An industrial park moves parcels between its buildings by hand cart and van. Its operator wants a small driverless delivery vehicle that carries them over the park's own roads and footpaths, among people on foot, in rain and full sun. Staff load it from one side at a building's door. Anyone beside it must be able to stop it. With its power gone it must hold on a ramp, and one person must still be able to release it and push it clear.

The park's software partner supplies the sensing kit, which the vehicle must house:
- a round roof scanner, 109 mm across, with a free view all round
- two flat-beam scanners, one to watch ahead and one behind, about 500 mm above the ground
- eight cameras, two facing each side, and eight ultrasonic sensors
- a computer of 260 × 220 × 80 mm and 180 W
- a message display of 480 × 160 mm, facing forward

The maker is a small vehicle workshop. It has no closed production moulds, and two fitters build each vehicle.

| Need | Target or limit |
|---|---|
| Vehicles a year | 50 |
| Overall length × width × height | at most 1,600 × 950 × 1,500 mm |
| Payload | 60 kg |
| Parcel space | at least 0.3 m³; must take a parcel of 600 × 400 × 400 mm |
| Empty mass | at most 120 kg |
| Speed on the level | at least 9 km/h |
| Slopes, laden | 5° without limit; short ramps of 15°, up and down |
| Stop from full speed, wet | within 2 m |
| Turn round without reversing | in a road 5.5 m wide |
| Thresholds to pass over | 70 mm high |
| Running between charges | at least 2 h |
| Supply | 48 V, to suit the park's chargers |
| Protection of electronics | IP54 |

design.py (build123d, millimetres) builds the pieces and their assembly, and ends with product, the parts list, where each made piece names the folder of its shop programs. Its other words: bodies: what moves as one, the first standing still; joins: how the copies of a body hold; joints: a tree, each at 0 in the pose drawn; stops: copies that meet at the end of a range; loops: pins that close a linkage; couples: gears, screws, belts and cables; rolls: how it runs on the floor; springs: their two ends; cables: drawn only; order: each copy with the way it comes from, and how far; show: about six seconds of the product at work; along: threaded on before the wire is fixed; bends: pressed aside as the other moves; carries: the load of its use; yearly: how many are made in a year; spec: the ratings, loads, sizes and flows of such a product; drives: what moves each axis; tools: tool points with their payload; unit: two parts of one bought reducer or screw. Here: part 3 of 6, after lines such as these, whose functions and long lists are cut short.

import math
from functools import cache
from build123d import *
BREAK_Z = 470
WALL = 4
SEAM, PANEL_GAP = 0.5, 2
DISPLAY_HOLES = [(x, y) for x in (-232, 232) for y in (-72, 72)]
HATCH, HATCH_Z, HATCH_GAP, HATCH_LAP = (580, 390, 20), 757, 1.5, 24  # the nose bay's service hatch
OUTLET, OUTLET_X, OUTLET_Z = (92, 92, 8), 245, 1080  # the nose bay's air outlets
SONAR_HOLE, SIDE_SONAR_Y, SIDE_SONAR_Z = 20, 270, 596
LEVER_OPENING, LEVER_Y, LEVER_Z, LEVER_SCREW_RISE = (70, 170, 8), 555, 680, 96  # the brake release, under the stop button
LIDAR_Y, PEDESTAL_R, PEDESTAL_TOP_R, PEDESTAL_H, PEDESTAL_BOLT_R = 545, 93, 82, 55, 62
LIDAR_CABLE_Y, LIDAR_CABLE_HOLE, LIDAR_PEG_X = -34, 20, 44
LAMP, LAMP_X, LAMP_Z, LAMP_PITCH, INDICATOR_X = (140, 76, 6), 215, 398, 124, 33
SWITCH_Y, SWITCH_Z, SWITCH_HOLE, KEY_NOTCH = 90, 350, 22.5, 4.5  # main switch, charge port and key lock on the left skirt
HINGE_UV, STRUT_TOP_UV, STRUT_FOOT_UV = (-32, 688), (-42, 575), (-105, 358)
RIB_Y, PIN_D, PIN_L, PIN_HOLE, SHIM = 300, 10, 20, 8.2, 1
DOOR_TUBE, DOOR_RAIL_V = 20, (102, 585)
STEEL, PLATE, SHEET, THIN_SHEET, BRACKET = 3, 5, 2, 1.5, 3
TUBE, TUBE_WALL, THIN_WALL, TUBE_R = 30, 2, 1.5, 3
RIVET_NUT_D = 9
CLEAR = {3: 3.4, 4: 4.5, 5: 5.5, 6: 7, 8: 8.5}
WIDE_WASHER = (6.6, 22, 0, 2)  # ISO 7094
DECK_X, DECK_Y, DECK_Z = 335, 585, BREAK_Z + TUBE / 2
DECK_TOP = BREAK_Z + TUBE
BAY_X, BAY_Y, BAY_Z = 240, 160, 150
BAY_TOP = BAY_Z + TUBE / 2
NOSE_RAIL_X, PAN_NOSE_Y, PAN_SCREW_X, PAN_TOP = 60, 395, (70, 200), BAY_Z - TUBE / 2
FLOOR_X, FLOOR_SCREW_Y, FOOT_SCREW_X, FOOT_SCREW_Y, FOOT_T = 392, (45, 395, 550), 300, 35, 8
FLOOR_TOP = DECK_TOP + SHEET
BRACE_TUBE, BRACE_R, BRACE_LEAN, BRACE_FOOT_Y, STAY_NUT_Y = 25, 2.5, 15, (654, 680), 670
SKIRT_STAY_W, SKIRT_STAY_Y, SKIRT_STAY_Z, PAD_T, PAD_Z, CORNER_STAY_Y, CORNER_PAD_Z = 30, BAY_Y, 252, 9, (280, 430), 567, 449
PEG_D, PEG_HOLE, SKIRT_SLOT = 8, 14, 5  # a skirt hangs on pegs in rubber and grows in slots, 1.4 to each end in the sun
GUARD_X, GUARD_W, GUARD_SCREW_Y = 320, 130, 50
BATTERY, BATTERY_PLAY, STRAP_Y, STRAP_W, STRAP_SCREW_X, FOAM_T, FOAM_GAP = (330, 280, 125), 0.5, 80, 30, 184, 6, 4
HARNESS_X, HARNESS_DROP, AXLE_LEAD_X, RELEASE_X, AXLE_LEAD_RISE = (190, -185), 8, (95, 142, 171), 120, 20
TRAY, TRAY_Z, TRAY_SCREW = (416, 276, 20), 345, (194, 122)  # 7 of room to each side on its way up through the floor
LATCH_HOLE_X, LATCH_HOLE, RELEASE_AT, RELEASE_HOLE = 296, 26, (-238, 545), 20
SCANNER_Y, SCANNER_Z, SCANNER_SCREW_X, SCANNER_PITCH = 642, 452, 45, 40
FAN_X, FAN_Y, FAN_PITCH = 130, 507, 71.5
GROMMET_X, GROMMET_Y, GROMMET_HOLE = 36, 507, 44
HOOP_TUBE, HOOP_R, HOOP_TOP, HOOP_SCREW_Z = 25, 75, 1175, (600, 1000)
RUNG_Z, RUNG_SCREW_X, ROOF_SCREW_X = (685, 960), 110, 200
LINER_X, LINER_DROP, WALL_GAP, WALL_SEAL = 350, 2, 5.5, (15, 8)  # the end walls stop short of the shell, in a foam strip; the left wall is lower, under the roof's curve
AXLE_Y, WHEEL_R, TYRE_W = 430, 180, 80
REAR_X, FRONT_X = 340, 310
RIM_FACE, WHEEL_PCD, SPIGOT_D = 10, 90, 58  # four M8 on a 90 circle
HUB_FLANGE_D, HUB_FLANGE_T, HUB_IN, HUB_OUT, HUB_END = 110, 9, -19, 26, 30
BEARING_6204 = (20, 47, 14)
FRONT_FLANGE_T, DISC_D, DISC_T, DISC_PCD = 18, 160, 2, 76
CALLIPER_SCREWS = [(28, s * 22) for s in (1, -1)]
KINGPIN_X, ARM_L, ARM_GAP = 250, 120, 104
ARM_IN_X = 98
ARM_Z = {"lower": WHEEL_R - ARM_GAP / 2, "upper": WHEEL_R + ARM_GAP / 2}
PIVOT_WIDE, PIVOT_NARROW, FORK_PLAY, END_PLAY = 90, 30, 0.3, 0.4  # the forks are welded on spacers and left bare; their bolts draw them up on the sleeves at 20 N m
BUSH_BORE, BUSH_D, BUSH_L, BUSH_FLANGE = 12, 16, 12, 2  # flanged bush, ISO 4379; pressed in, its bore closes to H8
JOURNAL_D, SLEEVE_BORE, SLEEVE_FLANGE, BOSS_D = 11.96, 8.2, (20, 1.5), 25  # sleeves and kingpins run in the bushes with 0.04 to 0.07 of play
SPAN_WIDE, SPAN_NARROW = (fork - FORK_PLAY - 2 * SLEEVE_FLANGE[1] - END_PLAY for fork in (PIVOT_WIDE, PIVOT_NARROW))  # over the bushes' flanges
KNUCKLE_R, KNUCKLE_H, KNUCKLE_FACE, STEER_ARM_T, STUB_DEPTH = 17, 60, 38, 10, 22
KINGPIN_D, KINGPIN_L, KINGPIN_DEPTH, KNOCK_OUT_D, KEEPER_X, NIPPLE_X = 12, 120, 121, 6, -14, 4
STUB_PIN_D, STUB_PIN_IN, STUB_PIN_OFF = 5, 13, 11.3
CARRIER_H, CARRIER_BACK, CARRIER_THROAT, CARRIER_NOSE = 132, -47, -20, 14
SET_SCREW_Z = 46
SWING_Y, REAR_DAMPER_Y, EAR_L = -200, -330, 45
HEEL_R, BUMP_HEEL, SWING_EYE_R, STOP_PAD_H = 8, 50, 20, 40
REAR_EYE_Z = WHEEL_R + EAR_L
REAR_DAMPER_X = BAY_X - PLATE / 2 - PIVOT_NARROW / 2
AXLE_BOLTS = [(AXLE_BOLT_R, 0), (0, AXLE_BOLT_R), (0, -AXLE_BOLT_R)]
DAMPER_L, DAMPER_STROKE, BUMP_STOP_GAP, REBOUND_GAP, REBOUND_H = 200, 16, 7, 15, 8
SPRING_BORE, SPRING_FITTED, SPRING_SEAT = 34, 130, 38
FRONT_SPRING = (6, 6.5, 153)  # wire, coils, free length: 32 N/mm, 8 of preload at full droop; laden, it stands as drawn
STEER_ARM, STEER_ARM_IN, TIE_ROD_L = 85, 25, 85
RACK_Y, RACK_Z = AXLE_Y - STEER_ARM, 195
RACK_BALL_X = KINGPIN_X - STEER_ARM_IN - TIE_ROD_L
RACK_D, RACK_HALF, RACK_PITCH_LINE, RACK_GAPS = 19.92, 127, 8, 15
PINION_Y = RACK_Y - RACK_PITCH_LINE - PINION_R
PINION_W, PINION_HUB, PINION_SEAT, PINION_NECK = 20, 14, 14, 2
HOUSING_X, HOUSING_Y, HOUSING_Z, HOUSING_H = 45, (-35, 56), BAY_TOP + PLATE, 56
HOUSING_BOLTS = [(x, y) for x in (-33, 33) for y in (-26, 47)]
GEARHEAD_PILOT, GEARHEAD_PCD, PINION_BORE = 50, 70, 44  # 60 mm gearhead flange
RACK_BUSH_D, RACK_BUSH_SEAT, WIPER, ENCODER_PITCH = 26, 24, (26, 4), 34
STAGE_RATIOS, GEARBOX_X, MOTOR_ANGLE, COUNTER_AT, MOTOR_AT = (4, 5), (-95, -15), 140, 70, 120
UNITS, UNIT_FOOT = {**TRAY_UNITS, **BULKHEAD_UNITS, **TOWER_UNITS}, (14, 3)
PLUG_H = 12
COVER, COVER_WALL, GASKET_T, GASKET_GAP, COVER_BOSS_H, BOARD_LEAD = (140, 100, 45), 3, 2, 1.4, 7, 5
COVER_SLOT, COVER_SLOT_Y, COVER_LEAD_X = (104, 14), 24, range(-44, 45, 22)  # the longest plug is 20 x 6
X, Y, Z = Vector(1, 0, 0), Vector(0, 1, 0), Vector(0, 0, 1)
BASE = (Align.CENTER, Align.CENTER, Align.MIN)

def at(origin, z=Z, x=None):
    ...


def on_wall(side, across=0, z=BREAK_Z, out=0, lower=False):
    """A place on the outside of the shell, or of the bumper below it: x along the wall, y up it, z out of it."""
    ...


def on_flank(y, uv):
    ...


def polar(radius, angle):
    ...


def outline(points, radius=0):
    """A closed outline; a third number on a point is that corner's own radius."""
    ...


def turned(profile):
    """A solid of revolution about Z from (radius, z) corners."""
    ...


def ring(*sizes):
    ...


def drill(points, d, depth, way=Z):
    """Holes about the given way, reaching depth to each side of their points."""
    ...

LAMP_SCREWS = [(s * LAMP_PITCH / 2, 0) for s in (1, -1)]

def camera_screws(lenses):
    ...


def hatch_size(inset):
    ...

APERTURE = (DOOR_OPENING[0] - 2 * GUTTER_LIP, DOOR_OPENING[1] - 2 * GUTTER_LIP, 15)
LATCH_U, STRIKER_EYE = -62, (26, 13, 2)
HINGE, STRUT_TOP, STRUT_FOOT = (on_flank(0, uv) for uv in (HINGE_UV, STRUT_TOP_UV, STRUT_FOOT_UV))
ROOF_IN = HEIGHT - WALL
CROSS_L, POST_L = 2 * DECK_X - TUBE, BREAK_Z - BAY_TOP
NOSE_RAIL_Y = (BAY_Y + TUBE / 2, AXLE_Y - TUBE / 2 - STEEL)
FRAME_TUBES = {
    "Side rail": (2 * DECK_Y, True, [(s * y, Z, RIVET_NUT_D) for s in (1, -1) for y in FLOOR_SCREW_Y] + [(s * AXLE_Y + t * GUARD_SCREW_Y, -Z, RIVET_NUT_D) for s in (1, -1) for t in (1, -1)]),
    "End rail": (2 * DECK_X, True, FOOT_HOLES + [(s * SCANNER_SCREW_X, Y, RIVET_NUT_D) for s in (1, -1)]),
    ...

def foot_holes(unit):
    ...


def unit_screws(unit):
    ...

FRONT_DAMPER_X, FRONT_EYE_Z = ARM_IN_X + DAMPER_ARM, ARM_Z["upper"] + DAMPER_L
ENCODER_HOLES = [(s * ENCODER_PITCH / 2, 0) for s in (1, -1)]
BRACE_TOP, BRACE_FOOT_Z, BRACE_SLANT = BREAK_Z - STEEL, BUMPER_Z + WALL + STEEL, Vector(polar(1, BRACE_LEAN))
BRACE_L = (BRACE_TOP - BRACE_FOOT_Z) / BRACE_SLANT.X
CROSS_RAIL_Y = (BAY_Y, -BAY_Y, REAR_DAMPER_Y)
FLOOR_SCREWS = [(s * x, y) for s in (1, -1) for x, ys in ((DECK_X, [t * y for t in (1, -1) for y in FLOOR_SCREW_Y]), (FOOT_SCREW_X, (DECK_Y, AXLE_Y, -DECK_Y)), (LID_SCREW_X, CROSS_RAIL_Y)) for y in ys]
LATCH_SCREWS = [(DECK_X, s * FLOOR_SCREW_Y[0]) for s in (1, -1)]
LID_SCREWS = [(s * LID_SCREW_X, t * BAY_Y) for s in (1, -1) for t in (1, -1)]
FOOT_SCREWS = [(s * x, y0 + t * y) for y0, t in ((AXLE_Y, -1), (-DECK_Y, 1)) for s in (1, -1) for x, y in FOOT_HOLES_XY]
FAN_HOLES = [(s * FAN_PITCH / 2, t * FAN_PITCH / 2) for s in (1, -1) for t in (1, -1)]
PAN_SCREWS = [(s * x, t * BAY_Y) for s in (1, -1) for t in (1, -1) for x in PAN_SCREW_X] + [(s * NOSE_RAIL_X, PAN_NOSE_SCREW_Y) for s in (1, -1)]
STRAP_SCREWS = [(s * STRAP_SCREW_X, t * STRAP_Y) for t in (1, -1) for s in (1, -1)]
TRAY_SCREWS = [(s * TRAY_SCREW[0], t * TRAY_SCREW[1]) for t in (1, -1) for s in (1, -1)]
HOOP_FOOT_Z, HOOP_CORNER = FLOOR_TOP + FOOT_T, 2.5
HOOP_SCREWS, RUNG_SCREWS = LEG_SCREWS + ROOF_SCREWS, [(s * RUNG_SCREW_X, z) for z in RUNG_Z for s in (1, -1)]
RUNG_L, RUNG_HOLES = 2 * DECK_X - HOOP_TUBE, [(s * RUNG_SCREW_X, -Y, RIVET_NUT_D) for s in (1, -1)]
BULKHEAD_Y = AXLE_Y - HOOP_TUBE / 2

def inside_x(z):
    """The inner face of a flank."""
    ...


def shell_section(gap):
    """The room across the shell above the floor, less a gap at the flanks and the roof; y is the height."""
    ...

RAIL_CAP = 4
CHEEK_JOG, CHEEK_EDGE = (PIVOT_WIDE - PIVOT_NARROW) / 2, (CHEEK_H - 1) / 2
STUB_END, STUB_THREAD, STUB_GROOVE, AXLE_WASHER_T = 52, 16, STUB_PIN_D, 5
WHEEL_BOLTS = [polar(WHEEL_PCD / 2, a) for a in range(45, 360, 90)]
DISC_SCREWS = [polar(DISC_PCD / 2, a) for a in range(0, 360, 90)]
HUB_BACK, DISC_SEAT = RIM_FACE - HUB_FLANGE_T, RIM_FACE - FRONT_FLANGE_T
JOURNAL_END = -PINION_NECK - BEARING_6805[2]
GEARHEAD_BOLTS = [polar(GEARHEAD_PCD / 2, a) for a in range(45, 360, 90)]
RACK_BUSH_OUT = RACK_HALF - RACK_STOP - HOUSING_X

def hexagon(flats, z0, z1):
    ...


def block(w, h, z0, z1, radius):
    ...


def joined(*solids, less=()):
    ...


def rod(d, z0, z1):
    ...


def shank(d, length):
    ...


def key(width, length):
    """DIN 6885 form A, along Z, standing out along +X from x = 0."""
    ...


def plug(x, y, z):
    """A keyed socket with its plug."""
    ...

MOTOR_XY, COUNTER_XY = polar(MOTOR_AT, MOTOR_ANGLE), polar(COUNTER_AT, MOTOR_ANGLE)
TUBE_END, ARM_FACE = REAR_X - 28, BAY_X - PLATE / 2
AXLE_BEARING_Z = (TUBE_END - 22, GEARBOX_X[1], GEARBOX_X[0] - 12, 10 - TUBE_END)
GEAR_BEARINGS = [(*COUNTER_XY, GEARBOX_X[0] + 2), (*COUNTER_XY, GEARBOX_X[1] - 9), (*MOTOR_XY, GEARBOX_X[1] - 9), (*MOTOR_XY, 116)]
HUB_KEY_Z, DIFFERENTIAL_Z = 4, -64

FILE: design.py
def half_shaft(side):
    """From the differential out along +Z, z = 0 at the wheel's middle."""
    inner = side * DIFFERENTIAL_Z - REAR_X + 3
    shaft = turned([(0, inner), (14, inner), (19, inner + 9), (9.98, inner + 9), (9.98, TUBE_END - REAR_X - 10), (13.5, TUBE_END - REAR_X - 10), (13.5, HUB_IN), (9.98, HUB_IN), (9.98, HUB_OUT - 1),
                    (8, HUB_OUT - 1), (8, STUB_END - 1.5), (6.5, STUB_END), (0, STUB_END)])
    return joined(shaft, less=[Pos(6.5, 0, HUB_KEY_Z) * key(6, 32)])


def differential():
    """Ring gear and cage; the teeth are left off"""
    z = DIFFERENTIAL_Z
    return turned([(10.02, z - 21.9), (30, z - 21.9), (34, z - 16), (34, z), (55.8, z), (55.8, z + 18), (17, z + 18), (17, z + 39.9), (10.02, z + 39.9), (10.02, z + 12.1), (24, z + 12.1), (24, z - 12.1), (10.02, z - 12.1)])


def countershaft():
    z0, z1 = GEARBOX_X[0] + 2.2, GEARBOX_X[1] - 2.2
    return turned([(0, z0), (7.48, z0), (7.48, DIFFERENTIAL_Z), (13.8, DIFFERENTIAL_Z), (13.8, -42), (41.5, -42), (41.5, -27), (7.48, -27), (7.48, z1), (0, z1)])


def drive_motor_housing():
    shell = turned([(51, GEARBOX_X[1]), (55, GEARBOX_X[1]), (55, 125, 3), (9, 125), (9, 123), (14, 123), (14, 116), (51, 116)])
    return joined(shell, Pos(54, 0, AXLE_LEAD_X[0]) * Rot(0, 90, 0) * plug(0, 0, 0))


def drive_rotor():
    return turned([(0, -42), (8.1, -42), (8.1, -24.1), (7.48, -24.1), (7.48, 10), (30.5, 10), (30.5, 90), (9.8, 90), (9.8, 115.9), (7.48, 115.9), (7.48, 175), (0, 175)])


RELEASE_STOP = (44, 66, 129)


def drive_brake():
    """With the arm of its hand release, and the stop for the cable that pulls it; the arm is drawn at rest"""
    x, y, z = RELEASE_STOP
    arm, bracket = Pos(0, 56) * block(12, 32, z - 2, z + 2, 3), Pos(x - 15, 48) * block(6, 48, z - 3, z + 3, 2)
    return joined(ring(15.2, 86, 125, 160, 2), Pos(42, 0, AXLE_LEAD_X[1]) * Rot(0, 90, 0) * plug(0, 0, 0), arm, bracket, Pos(0, y, z) * Rot(0, 90, 0) * rod(6, x - 15, x))


CALLIPER_CABLE = (4, 75, 0)


def calliper():
    """In the knuckle's axes: a foot on its front face, and a body astride the disc with the cable's stop on the inboard side."""
    disc = FRONT_X - KINGPIN_X + DISC_SEAT - DISC_T
    along, across = Rot(0, 90, 0), Rot(-90, 0, 0)
    foot = Pos(CALLIPER_SCREWS[0][0], 0) * across * block(17, 58, KNUCKLE_R, KNUCKLE_R + 6, 3)
    arm, body = Pos(CALLIPER_SCREWS[0][0], 0) * across * block(17, 20, KNUCKLE_R, 66, 3), Pos(0, 76) * along * block(30, 28, 20, disc + 14, 6)
    stop = Pos(0, CALLIPER_CABLE[1]) * along * joined(rod(24, 14, 20), rod(9, CALLIPER_CABLE[0], 14))
    return joined(foot, arm, body, stop, less=[along * rod(DISC_D + 3, disc - 0.3, disc + DISC_T + 0.3), *[Pos(x, 0, z) * across * rod(CLEAR[6], KNUCKLE_R, KNUCKLE_R + 6) for x, z in CALLIPER_SCREWS]])


ACTUATOR_CASE, FERRULE, BRAKE_STROKE, BRAKE_SLIDE, BRAKE_SLIDE_Z = UNITS["Brake actuator"][0], (9, 16), 10, (64, 14, 8), 50
ACTUATOR_CABLES = [(s * 22, 0, ACTUATOR_CASE[2] + FERRULE[1]) for s in (-1, 1)] + [(0, ACTUATOR_CASE[1] / 2 + FERRULE[1], 25)]
ACTUATOR_PLUGS = [(s * 36, ACTUATOR_CASE[1] / 2 + PLUG_H, 50) for s in (1, -1)]


def brake_actuator():
    """Its spring draws the slide back and with it both calliper cables; its motor and ball screw lift the slide or meter the pull, and the third cable lifts it by hand."""
    stops = [at(p, way) * rod(FERRULE[0], -FERRULE[1], 0) for p, way in zip(ACTUATOR_CABLES, (Z, Z, Y))]
    plugs = [at(p, Y, X) * plug(0, 0, -PLUG_H) for p in ACTUATOR_PLUGS]
    wires = [Pos(x, y) * rod(2, BRAKE_SLIDE_Z, z) for x, y, z in ACTUATOR_CABLES[:2]]
    w, h, t = BRAKE_SLIDE
    return joined(cased_unit(UNITS["Brake actuator"]), *stops, *plugs, less=[block(w + 0.2, h + 0.2, BRAKE_SLIDE_Z - BRAKE_STROKE, BRAKE_SLIDE_Z + t, 3), rod(8.06, 8, BRAKE_SLIDE_Z), *wires])


def brake_slide():
    """The ball screw with the balance bar of the two cables, drawn with the brakes off."""
    w, h, t = BRAKE_SLIDE
    return joined(block(w, h, BRAKE_SLIDE_Z, BRAKE_SLIDE_Z + t, 3), rod(8, 20, BRAKE_SLIDE_Z))


LEVER_PIVOT, LEVER_L, LEVER_R, LEVER_W, LEVER_TURN, LEVER_DEPTH = (-62, 0, -12), 115, 8, 16, 60, 45
LEVER_SCREWS, LEVER_FLANGE = [(s * LEVER_SCREW_RISE, 0) for s in (1, -1)], 10


def lever_base():
    """A tray behind the flank, with its lock beside the lever; z points out of the wall and x down it. The two cables and the switch's lead leave by its back."""
    (w, h, corner_r), r, floor = LEVER_OPENING, LEVER_R + 0.1, 3 - LEVER_DEPTH
    corner = Vector(-r / math.tan(math.radians(LEVER_TURN / 2)), -r)
    room = outline([(50, -r), (50, 40), tuple(corner + Vector(polar(50, LEVER_TURN)))[:2], tuple(corner)[:2]])
    on_pivot = Pos(*LEVER_PIVOT) * Rot(90, 0, 0)
    tray = joined(block(h - 2 * SEAM, w - 2 * SEAM, -LEVER_DEPTH, 0, corner_r), block(2 * LEVER_SCREW_RISE + 20, w + 16, -WALL - LEVER_FLANGE, -WALL, corner_r), less=[block(h - 6, w - 6, floor, 0, 5)])
    head = joined(Pos(LEVER_PIVOT[0], 0) * block(42, w - 4, floor, 0, 2), less=[Pos(LEVER_PIVOT[0], 23) * block(9, 2, -3, 0, 0.5)])
    with BuildPart() as base:
        add([tray, head])
        extrude(on_pivot * room, amount=LEVER_W / 2 + 0.1, both=True, mode=Mode.SUBTRACT)
        drill([LEVER_PIVOT], 6.06, LEVER_W / 2 + 6, Y)
        drill([(x, y, -WALL) for x, y in LEVER_SCREWS], 6, LEVER_FLANGE)
    return base.part


def release_lever():
    """Hangs in its tray. Pulled out with about 50 N it lifts all three brakes; let go, their springs draw it back."""
    with BuildPart() as lever:
        with BuildSketch(Plane.XZ):
            SlotCenterPoint((LEVER_L / 2, 0), (LEVER_L, 0), 2 * LEVER_R)
        extrude(amount=LEVER_W / 2, both=True)
        Cylinder(3, LEVER_W + 11.8, rotation=(90, 0, 0))
    return lever.part


def drive_encoder():
    return joined(turned([(8, 160), (25, 160), (25, 182, 3), (0, 182), (0, 177), (8, 177)]), Pos(24, 0, AXLE_LEAD_X[2]) * Rot(0, 90, 0) * plug(0, 0, 0))


def damper_eye(z):
    return Pos(0, 0, z) * Rot(90, 0, 0) * joined(rod(24, -8, 8), rod(16, -SPAN_NARROW / 2, SPAN_NARROW / 2))


def eye_bore(z, d):
    return Pos(0, 0, z) * Rot(90, 0, 0) * rod(d, -20, 20)


SPRING_TOP, SPRING_SPIGOT, RETAINER_SPIGOT = SPRING_SEAT + SPRING_FITTED, SPRING_BORE - 0.6, 5
SPRING_D, PISTON_Z = SPRING_BORE + 2 * FRONT_SPRING[0], (77, 87)


def damper_body():
    guide, floor = PISTON_Z[1] + REBOUND_H + REBOUND_GAP, PISTON_Z[0] - DAMPER_STROKE
    barrel = turned([(0, 8), (7, 8), (14, 16), (14, SPRING_SEAT - 5), (SPRING_D / 2 + 1, SPRING_SEAT - 5), (SPRING_D / 2 + 1, SPRING_SEAT), (SPRING_SPIGOT / 2, SPRING_SEAT), (SPRING_SPIGOT / 2, SPRING_SEAT + 6), (14, SPRING_SEAT + 6), (14, 125), (5.03, 125),
                     (5.03, guide), (11, guide), (11, floor), (0, floor)])
    return joined(barrel, damper_eye(0), less=[eye_bore(0, BUSH_BORE)])


def damper_rod():
    stem = turned([(0, PISTON_Z[0]), (10.95, PISTON_Z[0]), (10.95, PISTON_Z[1]), (5, PISTON_Z[1]), (5, SPRING_TOP + 4), (11, SPRING_TOP + 4), (11, SPRING_TOP + 12), (7, DAMPER_L - 8), (0, DAMPER_L - 8)])
    return joined(stem, damper_eye(DAMPER_L), less=[eye_bore(DAMPER_L, BUSH_BORE)])


def rebound_stop():
    """Lies on the piston, and meets the rod's guide at full droop; the hanging rear axle presses it with 340 N."""
    return ring(10, 20, PISTON_Z[1], PISTON_Z[1] + REBOUND_H, 0.5)


def bump_stop():
    low, top = 125 + BUMP_STOP_GAP, SPRING_TOP - RETAINER_SPIGOT
    return turned([(4.85, low), (10, low), (12.5, low + 6), (10.5, low + 12), (13, low + 18), (13, top), (4.85, top)])


def spring_retainer():
    """Its spigot lies in the spring, and the rod's collar in its recess, so it can't leave by its slot."""
    z, r = SPRING_TOP, SPRING_D / 2 + 1
    cup = turned([(5.05, z - RETAINER_SPIGOT), (SPRING_SPIGOT / 2 - 1, z - RETAINER_SPIGOT), (SPRING_SPIGOT / 2, z - RETAINER_SPIGOT + 1), (SPRING_SPIGOT / 2, z), (r, z), (r, z + 8), (11.1, z + 8), (11.1, z + 4), (5.05, z + 4)])
    return joined(cup, less=[Pos(20, 0, 0) * block(40, 10.1, z - 10, z + 10, 0.1)])


PINION_Z = RACK_Z - PINION_W / 2
SHAFT_END = PINION_Z - PINION_NECK - HOUSING_Z - HOUSING_H
PINION_KEY_Z, MAGNET_STUD = SHAFT_END + 19, 18


def steering_gearhead():
    """Flange 60, pilot 50; z = 0 on the flange's face."""
    return joined(block(60, 60, 0, 8, 4), rod(GEARHEAD_PILOT - 0.05, -3, 0), rod(58, 8, 80),
                  less=[rod(17.06, -3, 10), rod(46, 9.9, 60), rod(12.06, 60, 80), *[Pos(x, y) * rod(CLEAR[5], 0, 8) for x, y in GEARHEAD_BOLTS]])


def steering_output():
    shoulder = SHAFT_END + PINION_NECK + PINION_W + PINION_HUB
    shaft = turned([(2.5, SHAFT_END + 0.5), (6.5, SHAFT_END + 0.5), (6.99, SHAFT_END + 1), (6.99, shoulder), (8.5, shoulder), (8.5, 10), (22, 10), (22, 59.9), (6.5, 59.9), (6.5, 35), (0, 35), (0, SHAFT_END + 14), (2.5, SHAFT_END + 14)])
    return joined(shaft, less=[Pos(4, 0, PINION_KEY_Z) * key(5, 25)])


def steering_stator():
    return joined(turned([(6.03, 80), (28.5, 80), (28.5, 180, 4), (0, 180), (0, 165), (6.03, 165), (6.03, 150.1), (15, 150.1), (15, 89.9), (6.03, 89.9)]), plug(0, 10, 180), plug(0, -14, 180))


def steering_rotor():
    return turned([(0, 36), (6, 36), (6, 90), (14.5, 90), (14.5, 150), (6, 150), (6, 164), (0, 164)])


def encoder_magnet():
    return turned([(0, -4), (10, -4), (10, 0), (2.5, 0), (2.5, MAGNET_STUD), (0, MAGNET_STUD)])


ENCODER_H = 16


def steering_encoder():
    return joined(rod(44, -ENCODER_H, 0), rod(22, 0, PLATE), Pos(0, -21, -ENCODER_H / 2 - 1) * Rot(90, 0, 0) * block(16, 12, 0, PLUG_H, 3), less=[Pos(x, y) * rod(CLEAR[3], -ENCODER_H, 0) for x, y in ENCODER_HOLES])


def ball(radius):
    with BuildPart() as sphere:
        Sphere(radius)
    return sphere.part


def tie_rod_socket():
    """Its back face is the steering's end stop, on the bronze outside the wiper."""
    back = RACK_HALF - RACK_BALL_X
    return joined(turned([(0, back - 12), (5, back - 12), (5, back), (BOOT_NECK / 2, back), (BOOT_NECK / 2, 1), (9, 4), (0, 4)]), less=[ball(8.05)])


BOOT_NECK, BOOT_WALL, BOOT_CUFF, BOOT_FOLDS = 30, 1, 9, 7
BOOT_Z = (2, RACK_BALL_X - HOUSING_X + 1)


def rack_boot():
    """From the rack bush to the tie rod's socket; z = 0 on the housing."""
    start, end, r = BOOT_Z[0] + BOOT_CUFF, BOOT_Z[1] - BOOT_CUFF, BOOT_NECK / 2
    folds = [(r + (5.5 if k % 2 else 1.5), start + (end - start) * k / (2 * BOOT_FOLDS)) for k in range(1, 2 * BOOT_FOLDS)]
    inside = [(r, BOOT_Z[0]), (r, start), *folds, (r, end), (r, BOOT_Z[1])]
    return joined(turned(inside + [(x + BOOT_WALL, z) for x, z in inside[::-1]]), ring(BOOT_NECK + BOOT_WALL, BOOT_NECK + 4 * BOOT_WALL, end + 2, BOOT_Z[1] - 2))


def tie_rod():
    return joined(ball(8), turned([(0, 0), (4, 0), (4, 12), (5, 16), (5, 36), (4, 36), (4, TIE_ROD_L - 18), (0, TIE_ROD_L - 18)]), hexagon(11, 28, 36))


ROD_END_L, ROD_BALL_W = 36, 20


def rod_end():
    along = Rot(0, -90, 0)
    return joined(rod(26, -4.5, 4.5), along * turned([(0, 10), (4.4, 10), (6.5, 17), (6.5, ROD_END_L), (0, ROD_END_L)]), less=[ball(9.05), along * rod(8, 16, ROD_END_L)])


def rod_end_ball():
    return joined(ball(9), rod(10.5, -ROD_BALL_W / 2, ROD_BALL_W / 2), less=[rod(8.1, -ROD_BALL_W, ROD_BALL_W)])


def rack_wiper():
    r, z = WIPER[0] / 2, RACK_BUSH_OUT - WIPER[1]
    return turned([(RACK_D / 2 + 1, z), (r - 0.5, z), (r, z + 0.5), (r, RACK_BUSH_OUT), (RACK_D / 2 - 0.25, RACK_BUSH_OUT), (RACK_D / 2 + 0.1, z + 2)])


STRUT_L = (STRUT_FOOT - STRUT_TOP).length
STRUT_OPEN = math.dist((HINGE_UV[0] + HINGE_UV[1] - STRUT_FOOT_UV[1], HINGE_UV[1] + STRUT_FOOT_UV[0] - HINGE_UV[0]), STRUT_TOP_UV)
STRUT_CAP = 175


def strut_eye(z):
    return Pos(0, 0, z) * Rot(0, 90, 0) * ring(PIN_D + 0.1, 18, 1 - PIN_L / 2, PIN_L / 2 - 1)


def strut_tube():
    return joined(strut_eye(0), turned([(0, 7), (4, 7), (4, 12), (9, 15), (9, STRUT_CAP + 10), (4.03, STRUT_CAP + 10), (4.03, STRUT_CAP), (7.5, STRUT_CAP), (7.5, 25), (0, 25)]))


def strut_rod():
    top = STRUT_CAP - (STRUT_OPEN - STRUT_L)
    return joined(strut_eye(STRUT_L), turned([(0, top - 10), (7.45, top - 10), (7.45, top), (4, top), (4, STRUT_L - 7), (0, STRUT_L - 7)]))


def door_seal():
    w, h, r = APERTURE
    with BuildPart() as seal:
        with BuildLine():
            FilletPolyline(*[(s * (w / 2 + 7), t * (h / 2 + 7)) for s, t in ((1, 1), (-1, 1), (-1, -1), (1, -1))], radius=r + 7, close=True)
        with BuildSketch(Plane((0, h / 2 + 7, 7), x_dir=Y, z_dir=X)):
            RectangleRounded(9, 14, 3)
            RectangleRounded(6, 11, 1.5, mode=Mode.SUBTRACT)
        sweep()
    return seal.part


LATCH_H, LATCH_EAR, LATCH_GLAND, CLAW_R, CLAW_T, CLAW_W = 44, 4, 8, 25, 7, 8
DOOR_SWITCH, DOOR_SWITCH_Y = (22, 12, 6), 22
CLAW_PIVOT = on_flank(0, (LATCH_U - STRIKER_EYE[1] / 2 + 0.1 - CLAW_R, DOOR_RAIL_V[0] - (DOOR_TUBE + STEEL) / 2)) - Vector(DECK_X, 0, FLOOR_TOP)


def latch_case():
    """Its lead and the key's cable leave by a gland that reaches through the floor."""
    x, _, z = CLAW_PIVOT
    body, head = Pos(-24, 0) * block(70, 64, 0, LATCH_H, 3), Pos(x - 2, 0) * block(30, 30, 0, z + 14, 3)
    return joined(body, head, block(22, 2 * FLOOR_SCREW_Y[0] + 16, 0, LATCH_EAR, 4), Pos(LATCH_HOLE_X - DECK_X, 0) * rod(LATCH_HOLE - 2, -LATCH_GLAND, 0),
                  less=[Pos(x + 10, 0) * block(52, CLAW_W + 0.2, 20, z + 11, 1), Pos(x, 0, z) * Rot(90, 0, 0) * rod(8.06, -12, 12), *[Pos(0, s * FLOOR_SCREW_Y[0]) * rod(CLEAR[6], 0, 5) for s in (1, -1)]])


def latch_bolt():
    """A claw on the Z axis. Its face is an arc about its pivot, so the door's pull can't turn it; its tip is bevelled, and draws the door home."""
    r, outer = CLAW_R, CLAW_R + CLAW_T
    with BuildPart() as claw:
        with BuildSketch():
            with BuildLine():
                ThreePointArc(polar(r, -38), (r, 0), polar(r, 6))
                Polyline(polar(r, 6), polar(outer - 1, 32), polar(outer, 32))
                ThreePointArc(polar(outer, 32), (outer, 0), polar(outer, -60))
                Polyline(polar(outer, -60), polar(6, -140), polar(6, 40), polar(r, -38))
            make_face()
            Circle(9)
        extrude(amount=CLAW_W / 2, both=True)
        Cylinder(4, 23.8)
    return claw.part


CAMERA_FLANGE, LENS_SEAL = 2.5, (24, 2.5)


def camera():
    lens = turned([(0, 0), (12, 0), (12, 1.5), (11, 1.5), (11, 7.5), (10.5, 8), (7, 8), (6, 6), (0, 6.6)])
    return joined(block(60, 34, -CAMERA_FLANGE, 0, 4), block(32, 32, -26, 0, 3), lens, block(12, 8, -32, -26, 2), less=[Pos(x, y) * rod(CLEAR[3], -4, 0) for x, y in camera_screws([(0, 0)])])


DISPLAY_T = 12.5


def display():
    return joined(block(480, 160, -DISPLAY_T, 0, 3), block(18, 14, -DISPLAY_T - 8, -DISPLAY_T, 3), less=[Pos(x, y) * rod(CLEAR[3], -DISPLAY_T, 0) for x, y in DISPLAY_HOLES])


def sonar():
    return turned([(0, -24), (4, -24), (4, -18), (9.5, -18), (SONAR_HOLE / 2, -16), (SONAR_HOLE / 2, -9), (SONAR_HOLE / 2 + 0.6, -4.8), (SONAR_HOLE / 2, -4.8), (SONAR_HOLE / 2, 0), (11.5, 0), (11.5, 3), (9, 6), (8, 6), (8, 5.5), (0, 5.5)])


LAMP_T, LAMP_BOOT, LAMP_SINK = 13, 10, 3


def lamp():
    with BuildPart() as body:
        add(block(*LAMP[:2], 0, LAMP_T, LAMP[2]))
        fillet(body.faces().sort_by(Axis.Z)[-1].edges(), 3)
        drill([(INDICATOR_X, 0, LAMP_T)], 36, 2)
        with Locations(*[(x, y, LAMP_T) for x, y in LAMP_SCREWS]):
            CounterBoreHole(CLEAR[4] / 2, 4.25, LAMP_SINK)
        add(Pos(-INDICATOR_X, 0) * indicator())
        add(rod(9, -LAMP_BOOT, 0))
    return body.part


def indicator():
    return turned([(0, LAMP_T - 2), (18, LAMP_T - 2), (18, LAMP_T + 1, 1.5), (0, LAMP_T + 1)])


LIDAR_R, LIDAR_BASE, LIDAR_CAP_Z, LIDAR_H = 54.5, 15, 70, 80


def lidar_base():
    return joined(turned([(0, 0), (LIDAR_R, 0, 1), (LIDAR_R, LIDAR_BASE), (8.03, LIDAR_BASE), (8.03, 11), (0, 11)]), Pos(0, LIDAR_CABLE_Y) * rod(14, -12, 0),
                  less=[rod(6.35, 0, 9), *[Pos(s * LIDAR_PEG_X, 0) * rod(4, 0, 6) for s in (1, -1)]])


def lidar_hood():
    return turned([(LIDAR_R - 3, LIDAR_BASE), (LIDAR_R, LIDAR_BASE), (LIDAR_R - 2, LIDAR_CAP_Z), (LIDAR_R - 5, LIDAR_CAP_Z)])


def lidar_cap():
    return turned([(LIDAR_R - 5, LIDAR_CAP_Z), (LIDAR_R - 2, LIDAR_CAP_Z), (LIDAR_R - 2, LIDAR_H, 6), (0, LIDAR_H), (0, LIDAR_H - 3), (LIDAR_R - 5, LIDAR_H - 3, 3)])


def lidar_rotor():
    core = turned([(0, 11.1), (8, 11.1), (8, LIDAR_BASE + 2), (45, LIDAR_BASE + 2), (45, LIDAR_H - 6), (4, LIDAR_H - 6), (4, LIDAR_H - 3.1), (0, LIDAR_H - 3.1)])
    return joined(core, less=[Pos(0, 45, 0) * block(100, 30, LIDAR_BASE + 8, LIDAR_H - 12, 1)])


def antenna():
    return joined(turned([(0, -14), (6, -14), (6, 0), (12, 0), (12, 4), (7, 9), (0, 9)]), Pos(0, 0, 7) * Rot(0, -48, 0) * turned([(0, 0), (6, 0), (5.5, 28, 4), (0, 28)]))


def scanner():
    return joined(block(60, 60, 0, 50, 5), turned([(0, 50), (29, 50), (25, 78, 4), (0, 78)]), rod(12, -10, 0), less=[Pos(0, s * SCANNER_PITCH / 2) * rod(4, 0, 9) for s in (1, -1)])


def panel_unit(head, depth):
    """A barrel for a 22 mm panel hole under the given head."""
    return turned([(0, -depth), (10, -depth), (11, 1 - depth), (11, 0), *head])


def stop_button():
    return panel_unit([(14.5, 0), (14.5, 9), (9, 10), (9, 16), (20, 17), (20, 27, 6), (0, 29)], 45)


def panel_key():
    return Pos(0, SWITCH_HOLE / 2) * rod(KEY_NOTCH - 0.2, 0.5 - WALL, 0)


def main_switch():
    return joined(panel_unit([(19, 0), (19, 2, 1), (0, 2)], 50), block(8, 34, 2, 8, 3), panel_key())


def charge_port():
    return joined(panel_unit([(17, 0), (17, 6, 2), (0, 6)], 40), panel_key())


def key_lock():
    return joined(panel_unit([(15, 0), (15, 3, 1), (0, 3)], 40), panel_key(), less=[block(2, 9, 0, 3, 0.5)])


def outlet_filter():
    """Louvre and filter mat; the lip behind the wall holds it."""
    w, h, r = OUTLET
    slots = [Pos(0, y) * block(w - 14, 6, -6, 5, 1) for y in range(-36, 37, 9)]
    return joined(block(w + 12, h + 12, 0, 5, r + 2), block(w - 0.6, h - 0.6, -16, 0, r), block(w + 1, h - 20, -WALL - 3, -WALL - 0.2, 1), less=slots)


def fan():
    blades = [Rot(0, 0, a) * Pos(25, 0, 14) * Rot(35, 0, 0) * block(22, 18, -0.6, 0.6, 1) for a in range(0, 360, 60)]
    frame = joined(block(80, 80, 0, 28, 4), less=[rod(76, 0, 28), *[Pos(x, y) * rod(4, 0, 10) for x, y in FAN_HOLES]])
    return joined(frame, rod(32, 4, 28), block(78, 4, 25, 28, 1), block(4, 78, 25, 28, 1), *blades)


def grommet(hole, bore, wall=SHEET):
    r = hole / 2
    return turned([(bore / 2, -2), (r + 1, -2), (r + 1, 0), (r, 0), (r, wall), (r + 3, wall), (r + 3, wall + 2), (bore / 2, wall + 2)])


def cover_strip():
    """Split along its length, and pressed into a slot of the cover round five leads."""
    w, h = COVER_SLOT
    return joined(block(w + 2, h + 2, -2, 0, 4), block(w, h, 0, SHEET, 3), block(w + 6, h + 6, SHEET, SHEET + 2, 6), less=[Pos(x, 0) * rod(BOARD_LEAD, -2, SHEET + 2) for x in COVER_LEAD_X])


def cable_clip(bore, high):
    loop = Pos(0, 0, high) * Rot(90, 0, 0)
    return joined(block(16, 16, 0, 1.5, 2), block(5, 5, 0, high, 1), loop * rod(bore + 3, -3, 3), less=[loop * rod(bore, -4, 4)])

def hatch_gasket():
    """Lies inside the screws, whose standoffs squeeze it from 3 to 2."""
    (w, h, r), (w_in, h_in, r_in) = hatch_size(HATCH_LAP - 8), hatch_size(HATCH_LAP - 2)
    return joined(block(w, h, 0, 3, r + 6), less=[block(w_in, h_in, 0, 3, r_in)])


def cover_gasket():
    w, h, _ = COVER
    heights = (GASKET_GAP - GASKET_T, GASKET_GAP)
    return joined(block(w, h, *heights, 8), less=[block(w - 2 * COVER_WALL, h - 2 * COVER_WALL, *heights, 8 - COVER_WALL)])


def bonding_pad():
    return joined(rod(38, 0, 1.5), rod(13, 1.5, PAD_T), less=[rod(6, 0.8, PAD_T)])


def skirt_peg():
    neck, r = PAD_T + STEEL + 2, PEG_D / 2
    return turned([(0, 0), (19, 0), (19, 1.5), (6.5, 1.5), (6.5, PAD_T - 2), (r, PAD_T - 2), (r, neck), (r + 0.7, neck + 1), (r - 1.5, neck + 5), (0, neck + 5)])


def rail_insert():
    """Driven into the end of a 20 mm square tube."""
    plug_w = DOOR_TUBE - 2 * THIN_WALL + 0.04
    return joined(block(DOOR_TUBE - 1, DOOR_TUBE - 1, 0, 1, 2), rod(11, 0, RAIL_CAP), block(plug_w, plug_w, -20, 0, 1), less=[rod(6, -20, RAIL_CAP)])


LEAD_GAP = 2.5
SHELL_LEADS = [(200, ROOF_IN - LEAD_GAP), *[(LEAD_GAP - inside_x(z), z) for z in (940, SIDE_SONAR_Z)]]


def wall_seal(whole):
    """A foam strip inside the shell, over the edge of an end wall; the front one has the shell's three leads under it."""
    width, depth = WALL_SEAL
    outer, inner = shell_section(0), shell_section(depth)
    with BuildPart() as seal:
        extrude(outer, amount=width)
        extrude(inner, amount=width, mode=Mode.SUBTRACT)
        if whole:
            drill(SHELL_LEADS, 2 * LEAD_GAP + 0.4, width + 1)
        else:
            split(bisect_by=Plane.YZ.offset(-LINER_X))
    return seal.part


def hatch_knob():
    return turned([(2, 0), (6, 0), (5, 8, 3), (11, 11, 2), (11, 15, 2), (0, 15), (0, 8), (2, 8)])


def grease_nipple():
    return joined(turned([*shank(6, 5.5), (2, 0), (2, 6), (3.25, 7.5), (1.5, 10), (0, 10)]), hexagon(7, 0, 3))


BATTERY_SOCKETS = [(-40, 95), (40, 95)]


def battery():
    with BuildPart() as pack:
        Box(*BATTERY, align=BASE)
        fillet(pack.edges(), 6)
        add([Pos(-BATTERY[0] / 2, y, z) * Rot(0, -90, 0) * block(20, 26, 0, PLUG_H, 4) for y, z in BATTERY_SOCKETS])
    return pack.part


def cased_unit(unit):
    (w, h, t), _, d, _, sockets = unit
    with BuildPart() as case:
        add([block(w, h, 0, t, 4), block(w + 2 * UNIT_FOOT[0], h, 0, UNIT_FOOT[1], 4)])
        if w > 250:
            with Locations((0, 0, t)), GridLocations(10, 1, 23, 1):
                Box(6, h - 70, 40, mode=Mode.SUBTRACT)
        add([plug(x, y, t) for x, y in sockets])
        drill(foot_holes(unit), CLEAR[d], 5)
    return case.part


# ---------------------------------------------------------------- places

HALF_TURN = Rot(0, 0, 180)
FLIP = Rot(180, 0, 0)
BOTH = (1, -1)


def pair(place):
    return [place, HALF_TURN * place]


def on_each(places, spots):
    return [place * spot for place in places for spot in spots]


def up(z):
    return Pos(0, 0, z)


def facing_down(points, z):
    return [Pos(x, y, z) * FLIP for x, y in points]


def facing_up(points, z):
    return [Pos(x, y, z) for x, y in points]


P = {}  # where the copies of each piece stand; right before left, front before rear

# Frame
P["Side rail"] = pair(at((DECK_X, 0, DECK_Z), x=-Y))
P["End rail"] = pair(Pos(0, DECK_Y, DECK_Z))
P["Cross rail"] = [Pos(0, y, DECK_Z) for y in CROSS_RAIL_Y]
P["Tower rail"] = [Pos(0, AXLE_Y, DECK_Z)]
P["Post"] = [at((s * BAY_X, t * BAY_Y, BAY_TOP + POST_L / 2), -Y * t, Z) for t in BOTH for s in BOTH]
P["Bay rail"] = pair(Pos(0, BAY_Y, BAY_Z))
P["Bay side"] = pair(at((BAY_X, 0, BAY_Z), x=-Y))
P["Nose rail"] = [at((s * NOSE_RAIL_X, sum(NOSE_RAIL_Y) / 2, BAY_Z), x=Y) for s in BOTH]
P["Swing tube"] = [Pos(0, REAR_DAMPER_Y, WHEEL_R - TUBE / 2)]
P["Tower"] = [at((0, y, 0), -Y, X) for y in (AXLE_Y - TUBE / 2, AXLE_Y + TUBE / 2 + STEEL)]
P["Tower post"] = [at((s * NOSE_RAIL_X, AXLE_Y, WHEEL_R), Y, Z) for s in BOTH]
P["Tower beam"] = [Pos(0, AXLE_Y, z) for z in ARM_Z.values()]
P["Steering plate"] = [Pos(0, PINION_Y, BAY_TOP)]
P["Ear"] = ([at((s * (BAY_X + t * TUBE / 2), SWING_Y, WHEEL_R), X * s * t, Y) for s in BOTH for t in BOTH]
            + [at((s * (REAR_DAMPER_X + t * PIVOT_NARROW / 2), REAR_DAMPER_Y, BREAK_Z - EAR_L), X * s * t, Z) for s in BOTH for t in BOTH]
            + [at((s * (REAR_DAMPER_X - PIVOT_NARROW / 2), REAR_DAMPER_Y, REAR_EYE_Z), -X * s, -Z) for s in BOTH])
P["Bumper stay"] = [at((s * LAMP_X, 0, 0), x=Y * t) for t in BOTH for s in BOTH]
P["Bumper brace"] = on_each(P["Bumper stay"], [at((DECK_Y, 0, BRACE_TOP), -Y, (BRACE_SLANT.Y, 0, -BRACE_SLANT.X)) * Pos(BRACE_L / 2, 0)])
P["Brace foot"] = on_each(P["Bumper stay"], [Pos(STAY_NUT_Y, 0, BRACE_FOOT_Z - STEEL)])
P["Stay rib"] = [at((s * (LAMP_X + (BRACE_TUBE + STEEL) / 2) - t * STEEL / 2, 0, 0), X * t, Y * t) for t in BOTH for s in BOTH]
P["Skirt stay"] = [at((0, t * SKIRT_STAY_Y, 0), x=X * s) for s in BOTH for t in BOTH]
P["Corner stay"] = [at((0, t * CORNER_STAY_Y, 0), x=X * s) for s in BOTH for t in BOTH]
P["Stay nut"] = on_each(P["Brace foot"], [up(STEEL)])
P["Hoop"] = [Pos(0, AXLE_Y, 0), Pos(0, -DECK_Y, 0) * HALF_TURN]
P["Hoop foot"] = [at((0, y, FLOOR_TOP + FOOT_T * (s != t)), Z * s * t, X * s) for y, t in ((AXLE_Y, -1), (-DECK_Y, 1)) for s in BOTH]
RIVET_NUTS = [(f"{name}-{k + 1}", place * at(X * x + face * TUBE / 2, face)) for name, (_, _, holes) in FRAME_TUBES.items() for k, place in enumerate(P[name]) for x, face, d in holes if d == RIVET_NUT_D]
P["Rivet nut"] = [place for _, place in RIVET_NUTS]
P["Hoop nut"] = on_each(P["Hoop"], [at((x, -HOOP_TUBE / 2, z), -Y) for x, z in HOOP_SCREWS])
P["Rung"] = on_each(P["Hoop"], [Pos(0, (DOOR_TUBE - HOOP_TUBE) / 2, z) for z in RUNG_Z])
P["Rung nut"] = on_each(P["Rung"], [at(X * x + face * DOOR_TUBE / 2, face) for x, face, _ in RUNG_HOLES])
P["Lidar arm"] = [Pos(0, LIDAR_Y, ROOF_IN)]
P["Stop pad"] = [at((s * BAY_X, -BAY_Y - TUBE / 2, WHEEL_R + BUMP_HEEL), -Y, X) for s in BOTH]
P["Tray tab"] = [at((0, 0, TRAY_Z - STEEL * (s == t)), Z * s * t, X * s) for t in BOTH for s in BOTH]
P["Tab nut"] = facing_down(TRAY_SCREWS, TRAY_Z - STEEL)

# Suspension
WISHBONES = [at((s * ARM_IN_X, AXLE_Y, z), Y, X * s) for s in BOTH for z in ARM_Z.values()]
OUTER_PIVOTS = on_each(WISHBONES, [Pos(ARM_L, 0, 0)])
SWING_PIVOTS = [at((s * BAY_X, SWING_Y, WHEEL_R), X * s) for s in BOTH]
DAMPERS = [at((s * FRONT_DAMPER_X, AXLE_Y, ARM_Z["upper"]), x=X * s) for s in BOTH] + [at((s * REAR_DAMPER_X, REAR_DAMPER_Y, REAR_EYE_Z), x=-Y) for s in BOTH]
DAMPER_AXES = [Y, Y, X, -X]
LOWER_EYES, UPPER_EYES = ([at(d.position + Z * z, way) for d, way in zip(DAMPERS, DAMPER_AXES)] for z in (0, DAMPER_L))
SHORT_PIVOTS = OUTER_PIVOTS + SWING_PIVOTS + LOWER_EYES + UPPER_EYES
KNUCKLES = [at((s * KINGPIN_X, AXLE_Y, WHEEL_R), Z * s, X * s) for s in BOTH]
WHEELS = [at((s * x, y, WHEEL_R), X * s, Z) for x, y in ((FRONT_X, AXLE_Y), (REAR_X, -AXLE_Y)) for s in BOTH]
AXLE = at((0, -AXLE_Y, WHEEL_R), X, Y)


def bushes(pivots, span):
    return on_each(pivots, [up(span / 2), FLIP * up(span / 2)])


P["Pivot tube"] = WISHBONES
P["Wishbone cheek"] = on_each(WISHBONES, [Pos(), FLIP])
P["Wishbone web"] = on_each(WISHBONES, [at((0, STEEL / 2, 0), -Y, X)])
P["Wishbone plate"] = [at(arm.position - Z * (CHEEK_EDGE + STEEL), Z, Plane(arm).x_dir) for arm in WISHBONES]
P["Carrier"] = [at((s * KINGPIN_X, AXLE_Y, WHEEL_R), -Y * s, X * s) for s in BOTH]
P["Knuckle"] = KNUCKLES
P["Kingpin"] = [Pos(k.position + Z * (CARRIER_H / 2 - KINGPIN_DEPTH)) for k in KNUCKLES]
P["Keeper washer"] = on_each(P["Carrier"], [at((KEEPER_X, CARRIER_H / 2, 0), Y)])
P["Keeper screw"] = on_each(P["Keeper washer"], [up(WIDE_WASHER[3])])
P["Grease nipple"] = on_each(KNUCKLES, [at((NIPPLE_X, KNUCKLE_R, 0), Y)])
P["Kingpin screw"] = on_each(P["Carrier"], [at((CARRIER_NOSE - (KINGPIN_D - JOURNAL_D) / 2, s * SET_SCREW_Z, 0), X) for s in BOTH])
P["Swing boss"] = SWING_PIVOTS
P["Trailing arm"] = [AXLE * up(z) for z in (ARM_FACE, -ARM_FACE - PLATE)]
P["Frame bush"] = bushes(WISHBONES, SPAN_WIDE)
P["Carrier bush"] = bushes(OUTER_PIVOTS, SPAN_NARROW)
P["Swing bush"] = bushes(SWING_PIVOTS, SPAN_NARROW)
P["Kingpin bush"] = bushes(KNUCKLES, KNUCKLE_H + 2 * BUSH_FLANGE)
P["Wishbone bolt"] = on_each(WISHBONES, [up(PIVOT_WIDE / 2 + STEEL)])
P["Wishbone nut"] = on_each(WISHBONES, [FLIP * up(PIVOT_WIDE / 2 + STEEL)])
P["Long sleeve"], P["Short sleeve"] = bushes(WISHBONES, PIVOT_WIDE - FORK_PLAY), bushes(SHORT_PIVOTS, PIVOT_NARROW - FORK_PLAY)
P["Pivot bolt"] = [p * up(PIVOT_NARROW / 2 + (PLATE if any(p is q for q in LOWER_EYES[2:]) else STEEL)) for p in SHORT_PIVOTS]
P["Pivot nut"] = on_each(SHORT_PIVOTS, [FLIP * up(PIVOT_NARROW / 2 + STEEL)])
P["Damper body"] = P["Damper rod"] = P["Spring retainer"] = P["Bump stop"] = P["Rebound stop"] = DAMPERS
P["Spring"], P["Rear spring"] = (on_each(dampers, [up(SPRING_SEAT)]) for dampers in (DAMPERS[:2], DAMPERS[2:]))

# Hubs and wheels
P["Stub axle"] = P["Front hub"] = P["Bearing spacer"] = WHEELS[:2]
P["Stub pin"] = [Pos(s * (KINGPIN_X + KNUCKLE_FACE - STUB_PIN_IN), AXLE_Y - STUB_PIN_OFF, WHEEL_R - KNUCKLE_H / 2) for s in BOTH]
P["Rear hub"] = WHEELS[2:]
P["Hub bearing inner"] = P["Hub bearing outer"] = on_each(WHEELS[:2], [up(HUB_IN), up(HUB_OUT - BEARING_6204[2])])
P["Hub key"] = on_each(WHEELS[2:], [Pos(6.5, 0, HUB_KEY_Z)])
P["Axle washer"] = on_each(WHEELS, [up(HUB_OUT)])
P["Axle nut"] = on_each(WHEELS, [up(HUB_OUT + AXLE_WASHER_T)])
P["Hub cap"] = P["Rim"] = P["Tyre"] = WHEELS
P["Wheel bolt"] = on_each(WHEELS, facing_up(WHEEL_BOLTS, RIM_FACE + 8))

# Front brakes and the hand release
TOWER_FACE = at((0, AXLE_Y + TUBE / 2 + STEEL, 0), Y, -X)
P["Brake disc"] = on_each(WHEELS[:2], [up(DISC_SEAT - DISC_T)])
P["Disc screw"] = on_each(P["Brake disc"], facing_down(DISC_SCREWS, 0))
P["Calliper"] = KNUCKLES
P["Calliper screw"] = on_each(KNUCKLES, [at((x, KNUCKLE_R + 6, z), Y) for x, z in CALLIPER_SCREWS])
P["Brake actuator"] = P["Brake slide"] = [TOWER_FACE * Pos(UNITS["Brake actuator"][1])]
P["Actuator screw"], P["Actuator nut"] = (on_each([TOWER_FACE], facing(unit_screws(UNITS["Brake actuator"]), z)) for facing, z in ((facing_up, UNIT_FOOT[1]), (facing_down, -STEEL)))
P["Lever base"] = [on_wall("left", -LEVER_Y, LEVER_Z) * Rot(0, 0, -90)]
P["Release lever"] = on_each(P["Lever base"], [Pos(*LEVER_PIVOT)])
P["Lever screw"] = on_each(P["Lever base"], facing_up(LEVER_SCREWS, 0))

# Transaxle
P["Transaxle case"] = P["Differential"] = [AXLE]
P["Countershaft"] = [AXLE * Pos(*COUNTER_XY)]
P["Drive motor housing"] = P["Drive stator"] = P["Drive rotor"] = P["Drive brake"] = P["Drive encoder"] = [AXLE * Pos(*MOTOR_XY)]
P["Right half shaft"], P["Left half shaft"] = WHEELS[2:3], WHEELS[3:]
P["Axle bearing"] = [AXLE * up(z) for z in AXLE_BEARING_Z]
P["Gear bearing"] = [AXLE * Pos(*spot) for spot in GEAR_BEARINGS]
P["Axle seal"] = [AXLE * up(z) for z in (TUBE_END - 9, 2 - TUBE_END)]
P["Transaxle bolt"] = [AXLE * at((x, y, s * (ARM_FACE + PLATE)), Z * s) for s in BOTH for x, y in AXLE_BOLTS]

# Steering
HOUSING = Pos(0, PINION_Y, HOUSING_Z)
GEARHEAD = HOUSING * up(HOUSING_H)
QUARTER = Rot(0, 0, 90)
TIE_RODS = [at((s * RACK_BALL_X, RACK_Y, RACK_Z), X * s) for s in BOTH]
ROD_ENDS = [at((s * (KINGPIN_X - STEER_ARM_IN), RACK_Y, RACK_Z), x=X * s) for s in BOTH]
P["Rack housing"], P["Rack"] = [HOUSING], [Pos(0, RACK_Y, RACK_Z)]
P["Rack bush"] = P["Rack wiper"] = P["Rack boot"] = [at((s * HOUSING_X, RACK_Y, RACK_Z), X * s, Z) for s in BOTH]
P["Boot tie"] = on_each(P["Rack boot"], [up(BOOT_Z[0] + BOOT_CUFF / 2)])
P["Pinion"] = [Pos(0, PINION_Y, PINION_Z) * QUARTER]
P["Encoder magnet"] = P["Pinion bearing inner"] = P["Pinion bearing outer"] = on_each(P["Pinion"], [up(JOURNAL_END)])
P["Steering gearhead"] = P["Steering stator"] = P["Steering rotor"] = [GEARHEAD]
P["Steering output"] = [GEARHEAD * QUARTER]
P["Pinion key"] = [GEARHEAD * QUARTER * Pos(4, 0, PINION_KEY_Z)]
P["Gearhead screw"] = on_each([GEARHEAD], facing_up(GEARHEAD_BOLTS, 8))
P["Housing screw"] = on_each([HOUSING], facing_down(HOUSING_BOLTS, -PLATE))
P["Steering encoder"] = P["Steering plate"]
P["Encoder screw"] = on_each(P["Steering plate"], facing_down(ENCODER_HOLES, -ENCODER_H))
P["Tie rod socket"] = P["Tie rod"] = TIE_RODS
P["Tie rod nut"] = on_each(TIE_RODS, [up(TIE_ROD_L - ROD_END_L - 4)])
P["Rod end"] = P["Rod end ball"] = ROD_ENDS
P["Rod end bolt"] = on_each(ROD_ENDS, [up(ROD_BALL_W / 2)])
P["Rod end nut"] = on_each(ROD_ENDS, [FLIP * up(ROD_BALL_W / 2 + STEER_ARM_T)])

# Battery bay, floor and hold
P["Belly pan"], P["Battery tray"], P["Battery"] = [up(PAN_TOP - SHEET)], [up(PAN_TOP) * QUARTER], [up(PAN_TOP + SHEET)]
P["Battery strap"] = [Pos(0, t * STRAP_Y, PAN_TOP + SHEET) for t in BOTH]
P["Strap pad"] = on_each(P["Battery strap"], [up(BATTERY[2] + FOAM_GAP) * FLIP])
P["Strap nut"] = facing_up(STRAP_SCREWS, PAN_TOP + 2 * SHEET)
P["Strap screw"], P["Pan screw"] = (facing_down(points, PAN_TOP - SHEET) for points in (STRAP_SCREWS, PAN_SCREWS))
CLIPPED = [(x, k) for x in HARNESS_X for k in range(3)]
P["Cable clip"] = facing_down([(x, CROSS_RAIL_Y[k]) for x, k in CLIPPED] + [(HARNESS_X[1], -DECK_Y)], BREAK_Z)
P["Lead clip"] = facing_up([(x, REAR_DAMPER_Y) for x in (*AXLE_LEAD_X, RELEASE_X)], WHEEL_R) + facing_down([(x, 4 - BAY_Y) for x in AXLE_LEAD_X], BREAK_Z)
P["Power tray"] = [at((0, 0, TRAY_Z), x=Y)]
P["Tray screw"] = facing_up(TRAY_SCREWS, TRAY_Z + SHEET)
P["Mudguard"] = [at((s * GUARD_X, t * AXLE_Y, 0), x=Y * t) for t in BOTH for s in BOTH]
P["Mudguard screw"] = facing_down([(s * DECK_X, t * AXLE_Y + k * GUARD_SCREW_Y) for t in BOTH for s in BOTH for k in BOTH], BREAK_Z - THIN_SHEET)
P["Scanner bracket"] = pair(QUARTER)
P["Scanner"] = on_each(P["Scanner bracket"], [Pos(SCANNER_Y, 0, SCANNER_Z)])
P["Scanner screw"] = on_each(P["Scanner"], facing_down([(0, s * SCANNER_PITCH / 2) for s in BOTH], -BRACKET))
P["Bracket screw"] = on_each(P["Scanner bracket"], [at((DECK_Y + TUBE / 2 + BRACKET, s * SCANNER_SCREW_X, DECK_Z), X) for s in BOTH])
P["Floor"] = [up(DECK_TOP)]
P["Floor screw"] = facing_up([p for p in FLOOR_SCREWS if p not in LATCH_SCREWS + LID_SCREWS + FOOT_SCREWS], FLOOR_TOP)
P["Floor lid"], P["Lid screw"] = [up(FLOOR_TOP)], facing_up(LID_SCREWS, FLOOR_TOP + SHEET)
P["Fan"] = [Pos(s * FAN_X, FAN_Y, FLOOR_TOP) for s in BOTH]
P["Fan screw"] = on_each(P["Fan"], facing_down(FAN_HOLES, -SHEET))
P["Grommet"] = [Pos(s * GROMMET_X, GROMMET_Y, DECK_TOP) for s in BOTH]
P["Release grommet"] = [Pos(*RELEASE_AT, DECK_TOP)]
P["Latch case"] = [Pos(DECK_X, 0, FLOOR_TOP)]
P["Latch bolt"] = on_each(P["Latch case"], [at(CLAW_PIVOT, -Y, X)])
P["Door switch"] = on_each(P["Latch case"], [Pos(-1, DOOR_SWITCH_Y, LATCH_H)])
P["Latch screw"] = facing_up(LATCH_SCREWS, FLOOR_TOP + LATCH_EAR)
P["Foot screw"] = facing_up(FOOT_SCREWS, HOOP_FOOT_Z)
BULKHEAD = at((0, BULKHEAD_Y - SHEET, 0), Y, -X)
P["Bulkhead"], P["Liner"] = [BULKHEAD], [at((0, 0, 0), Y, X)]
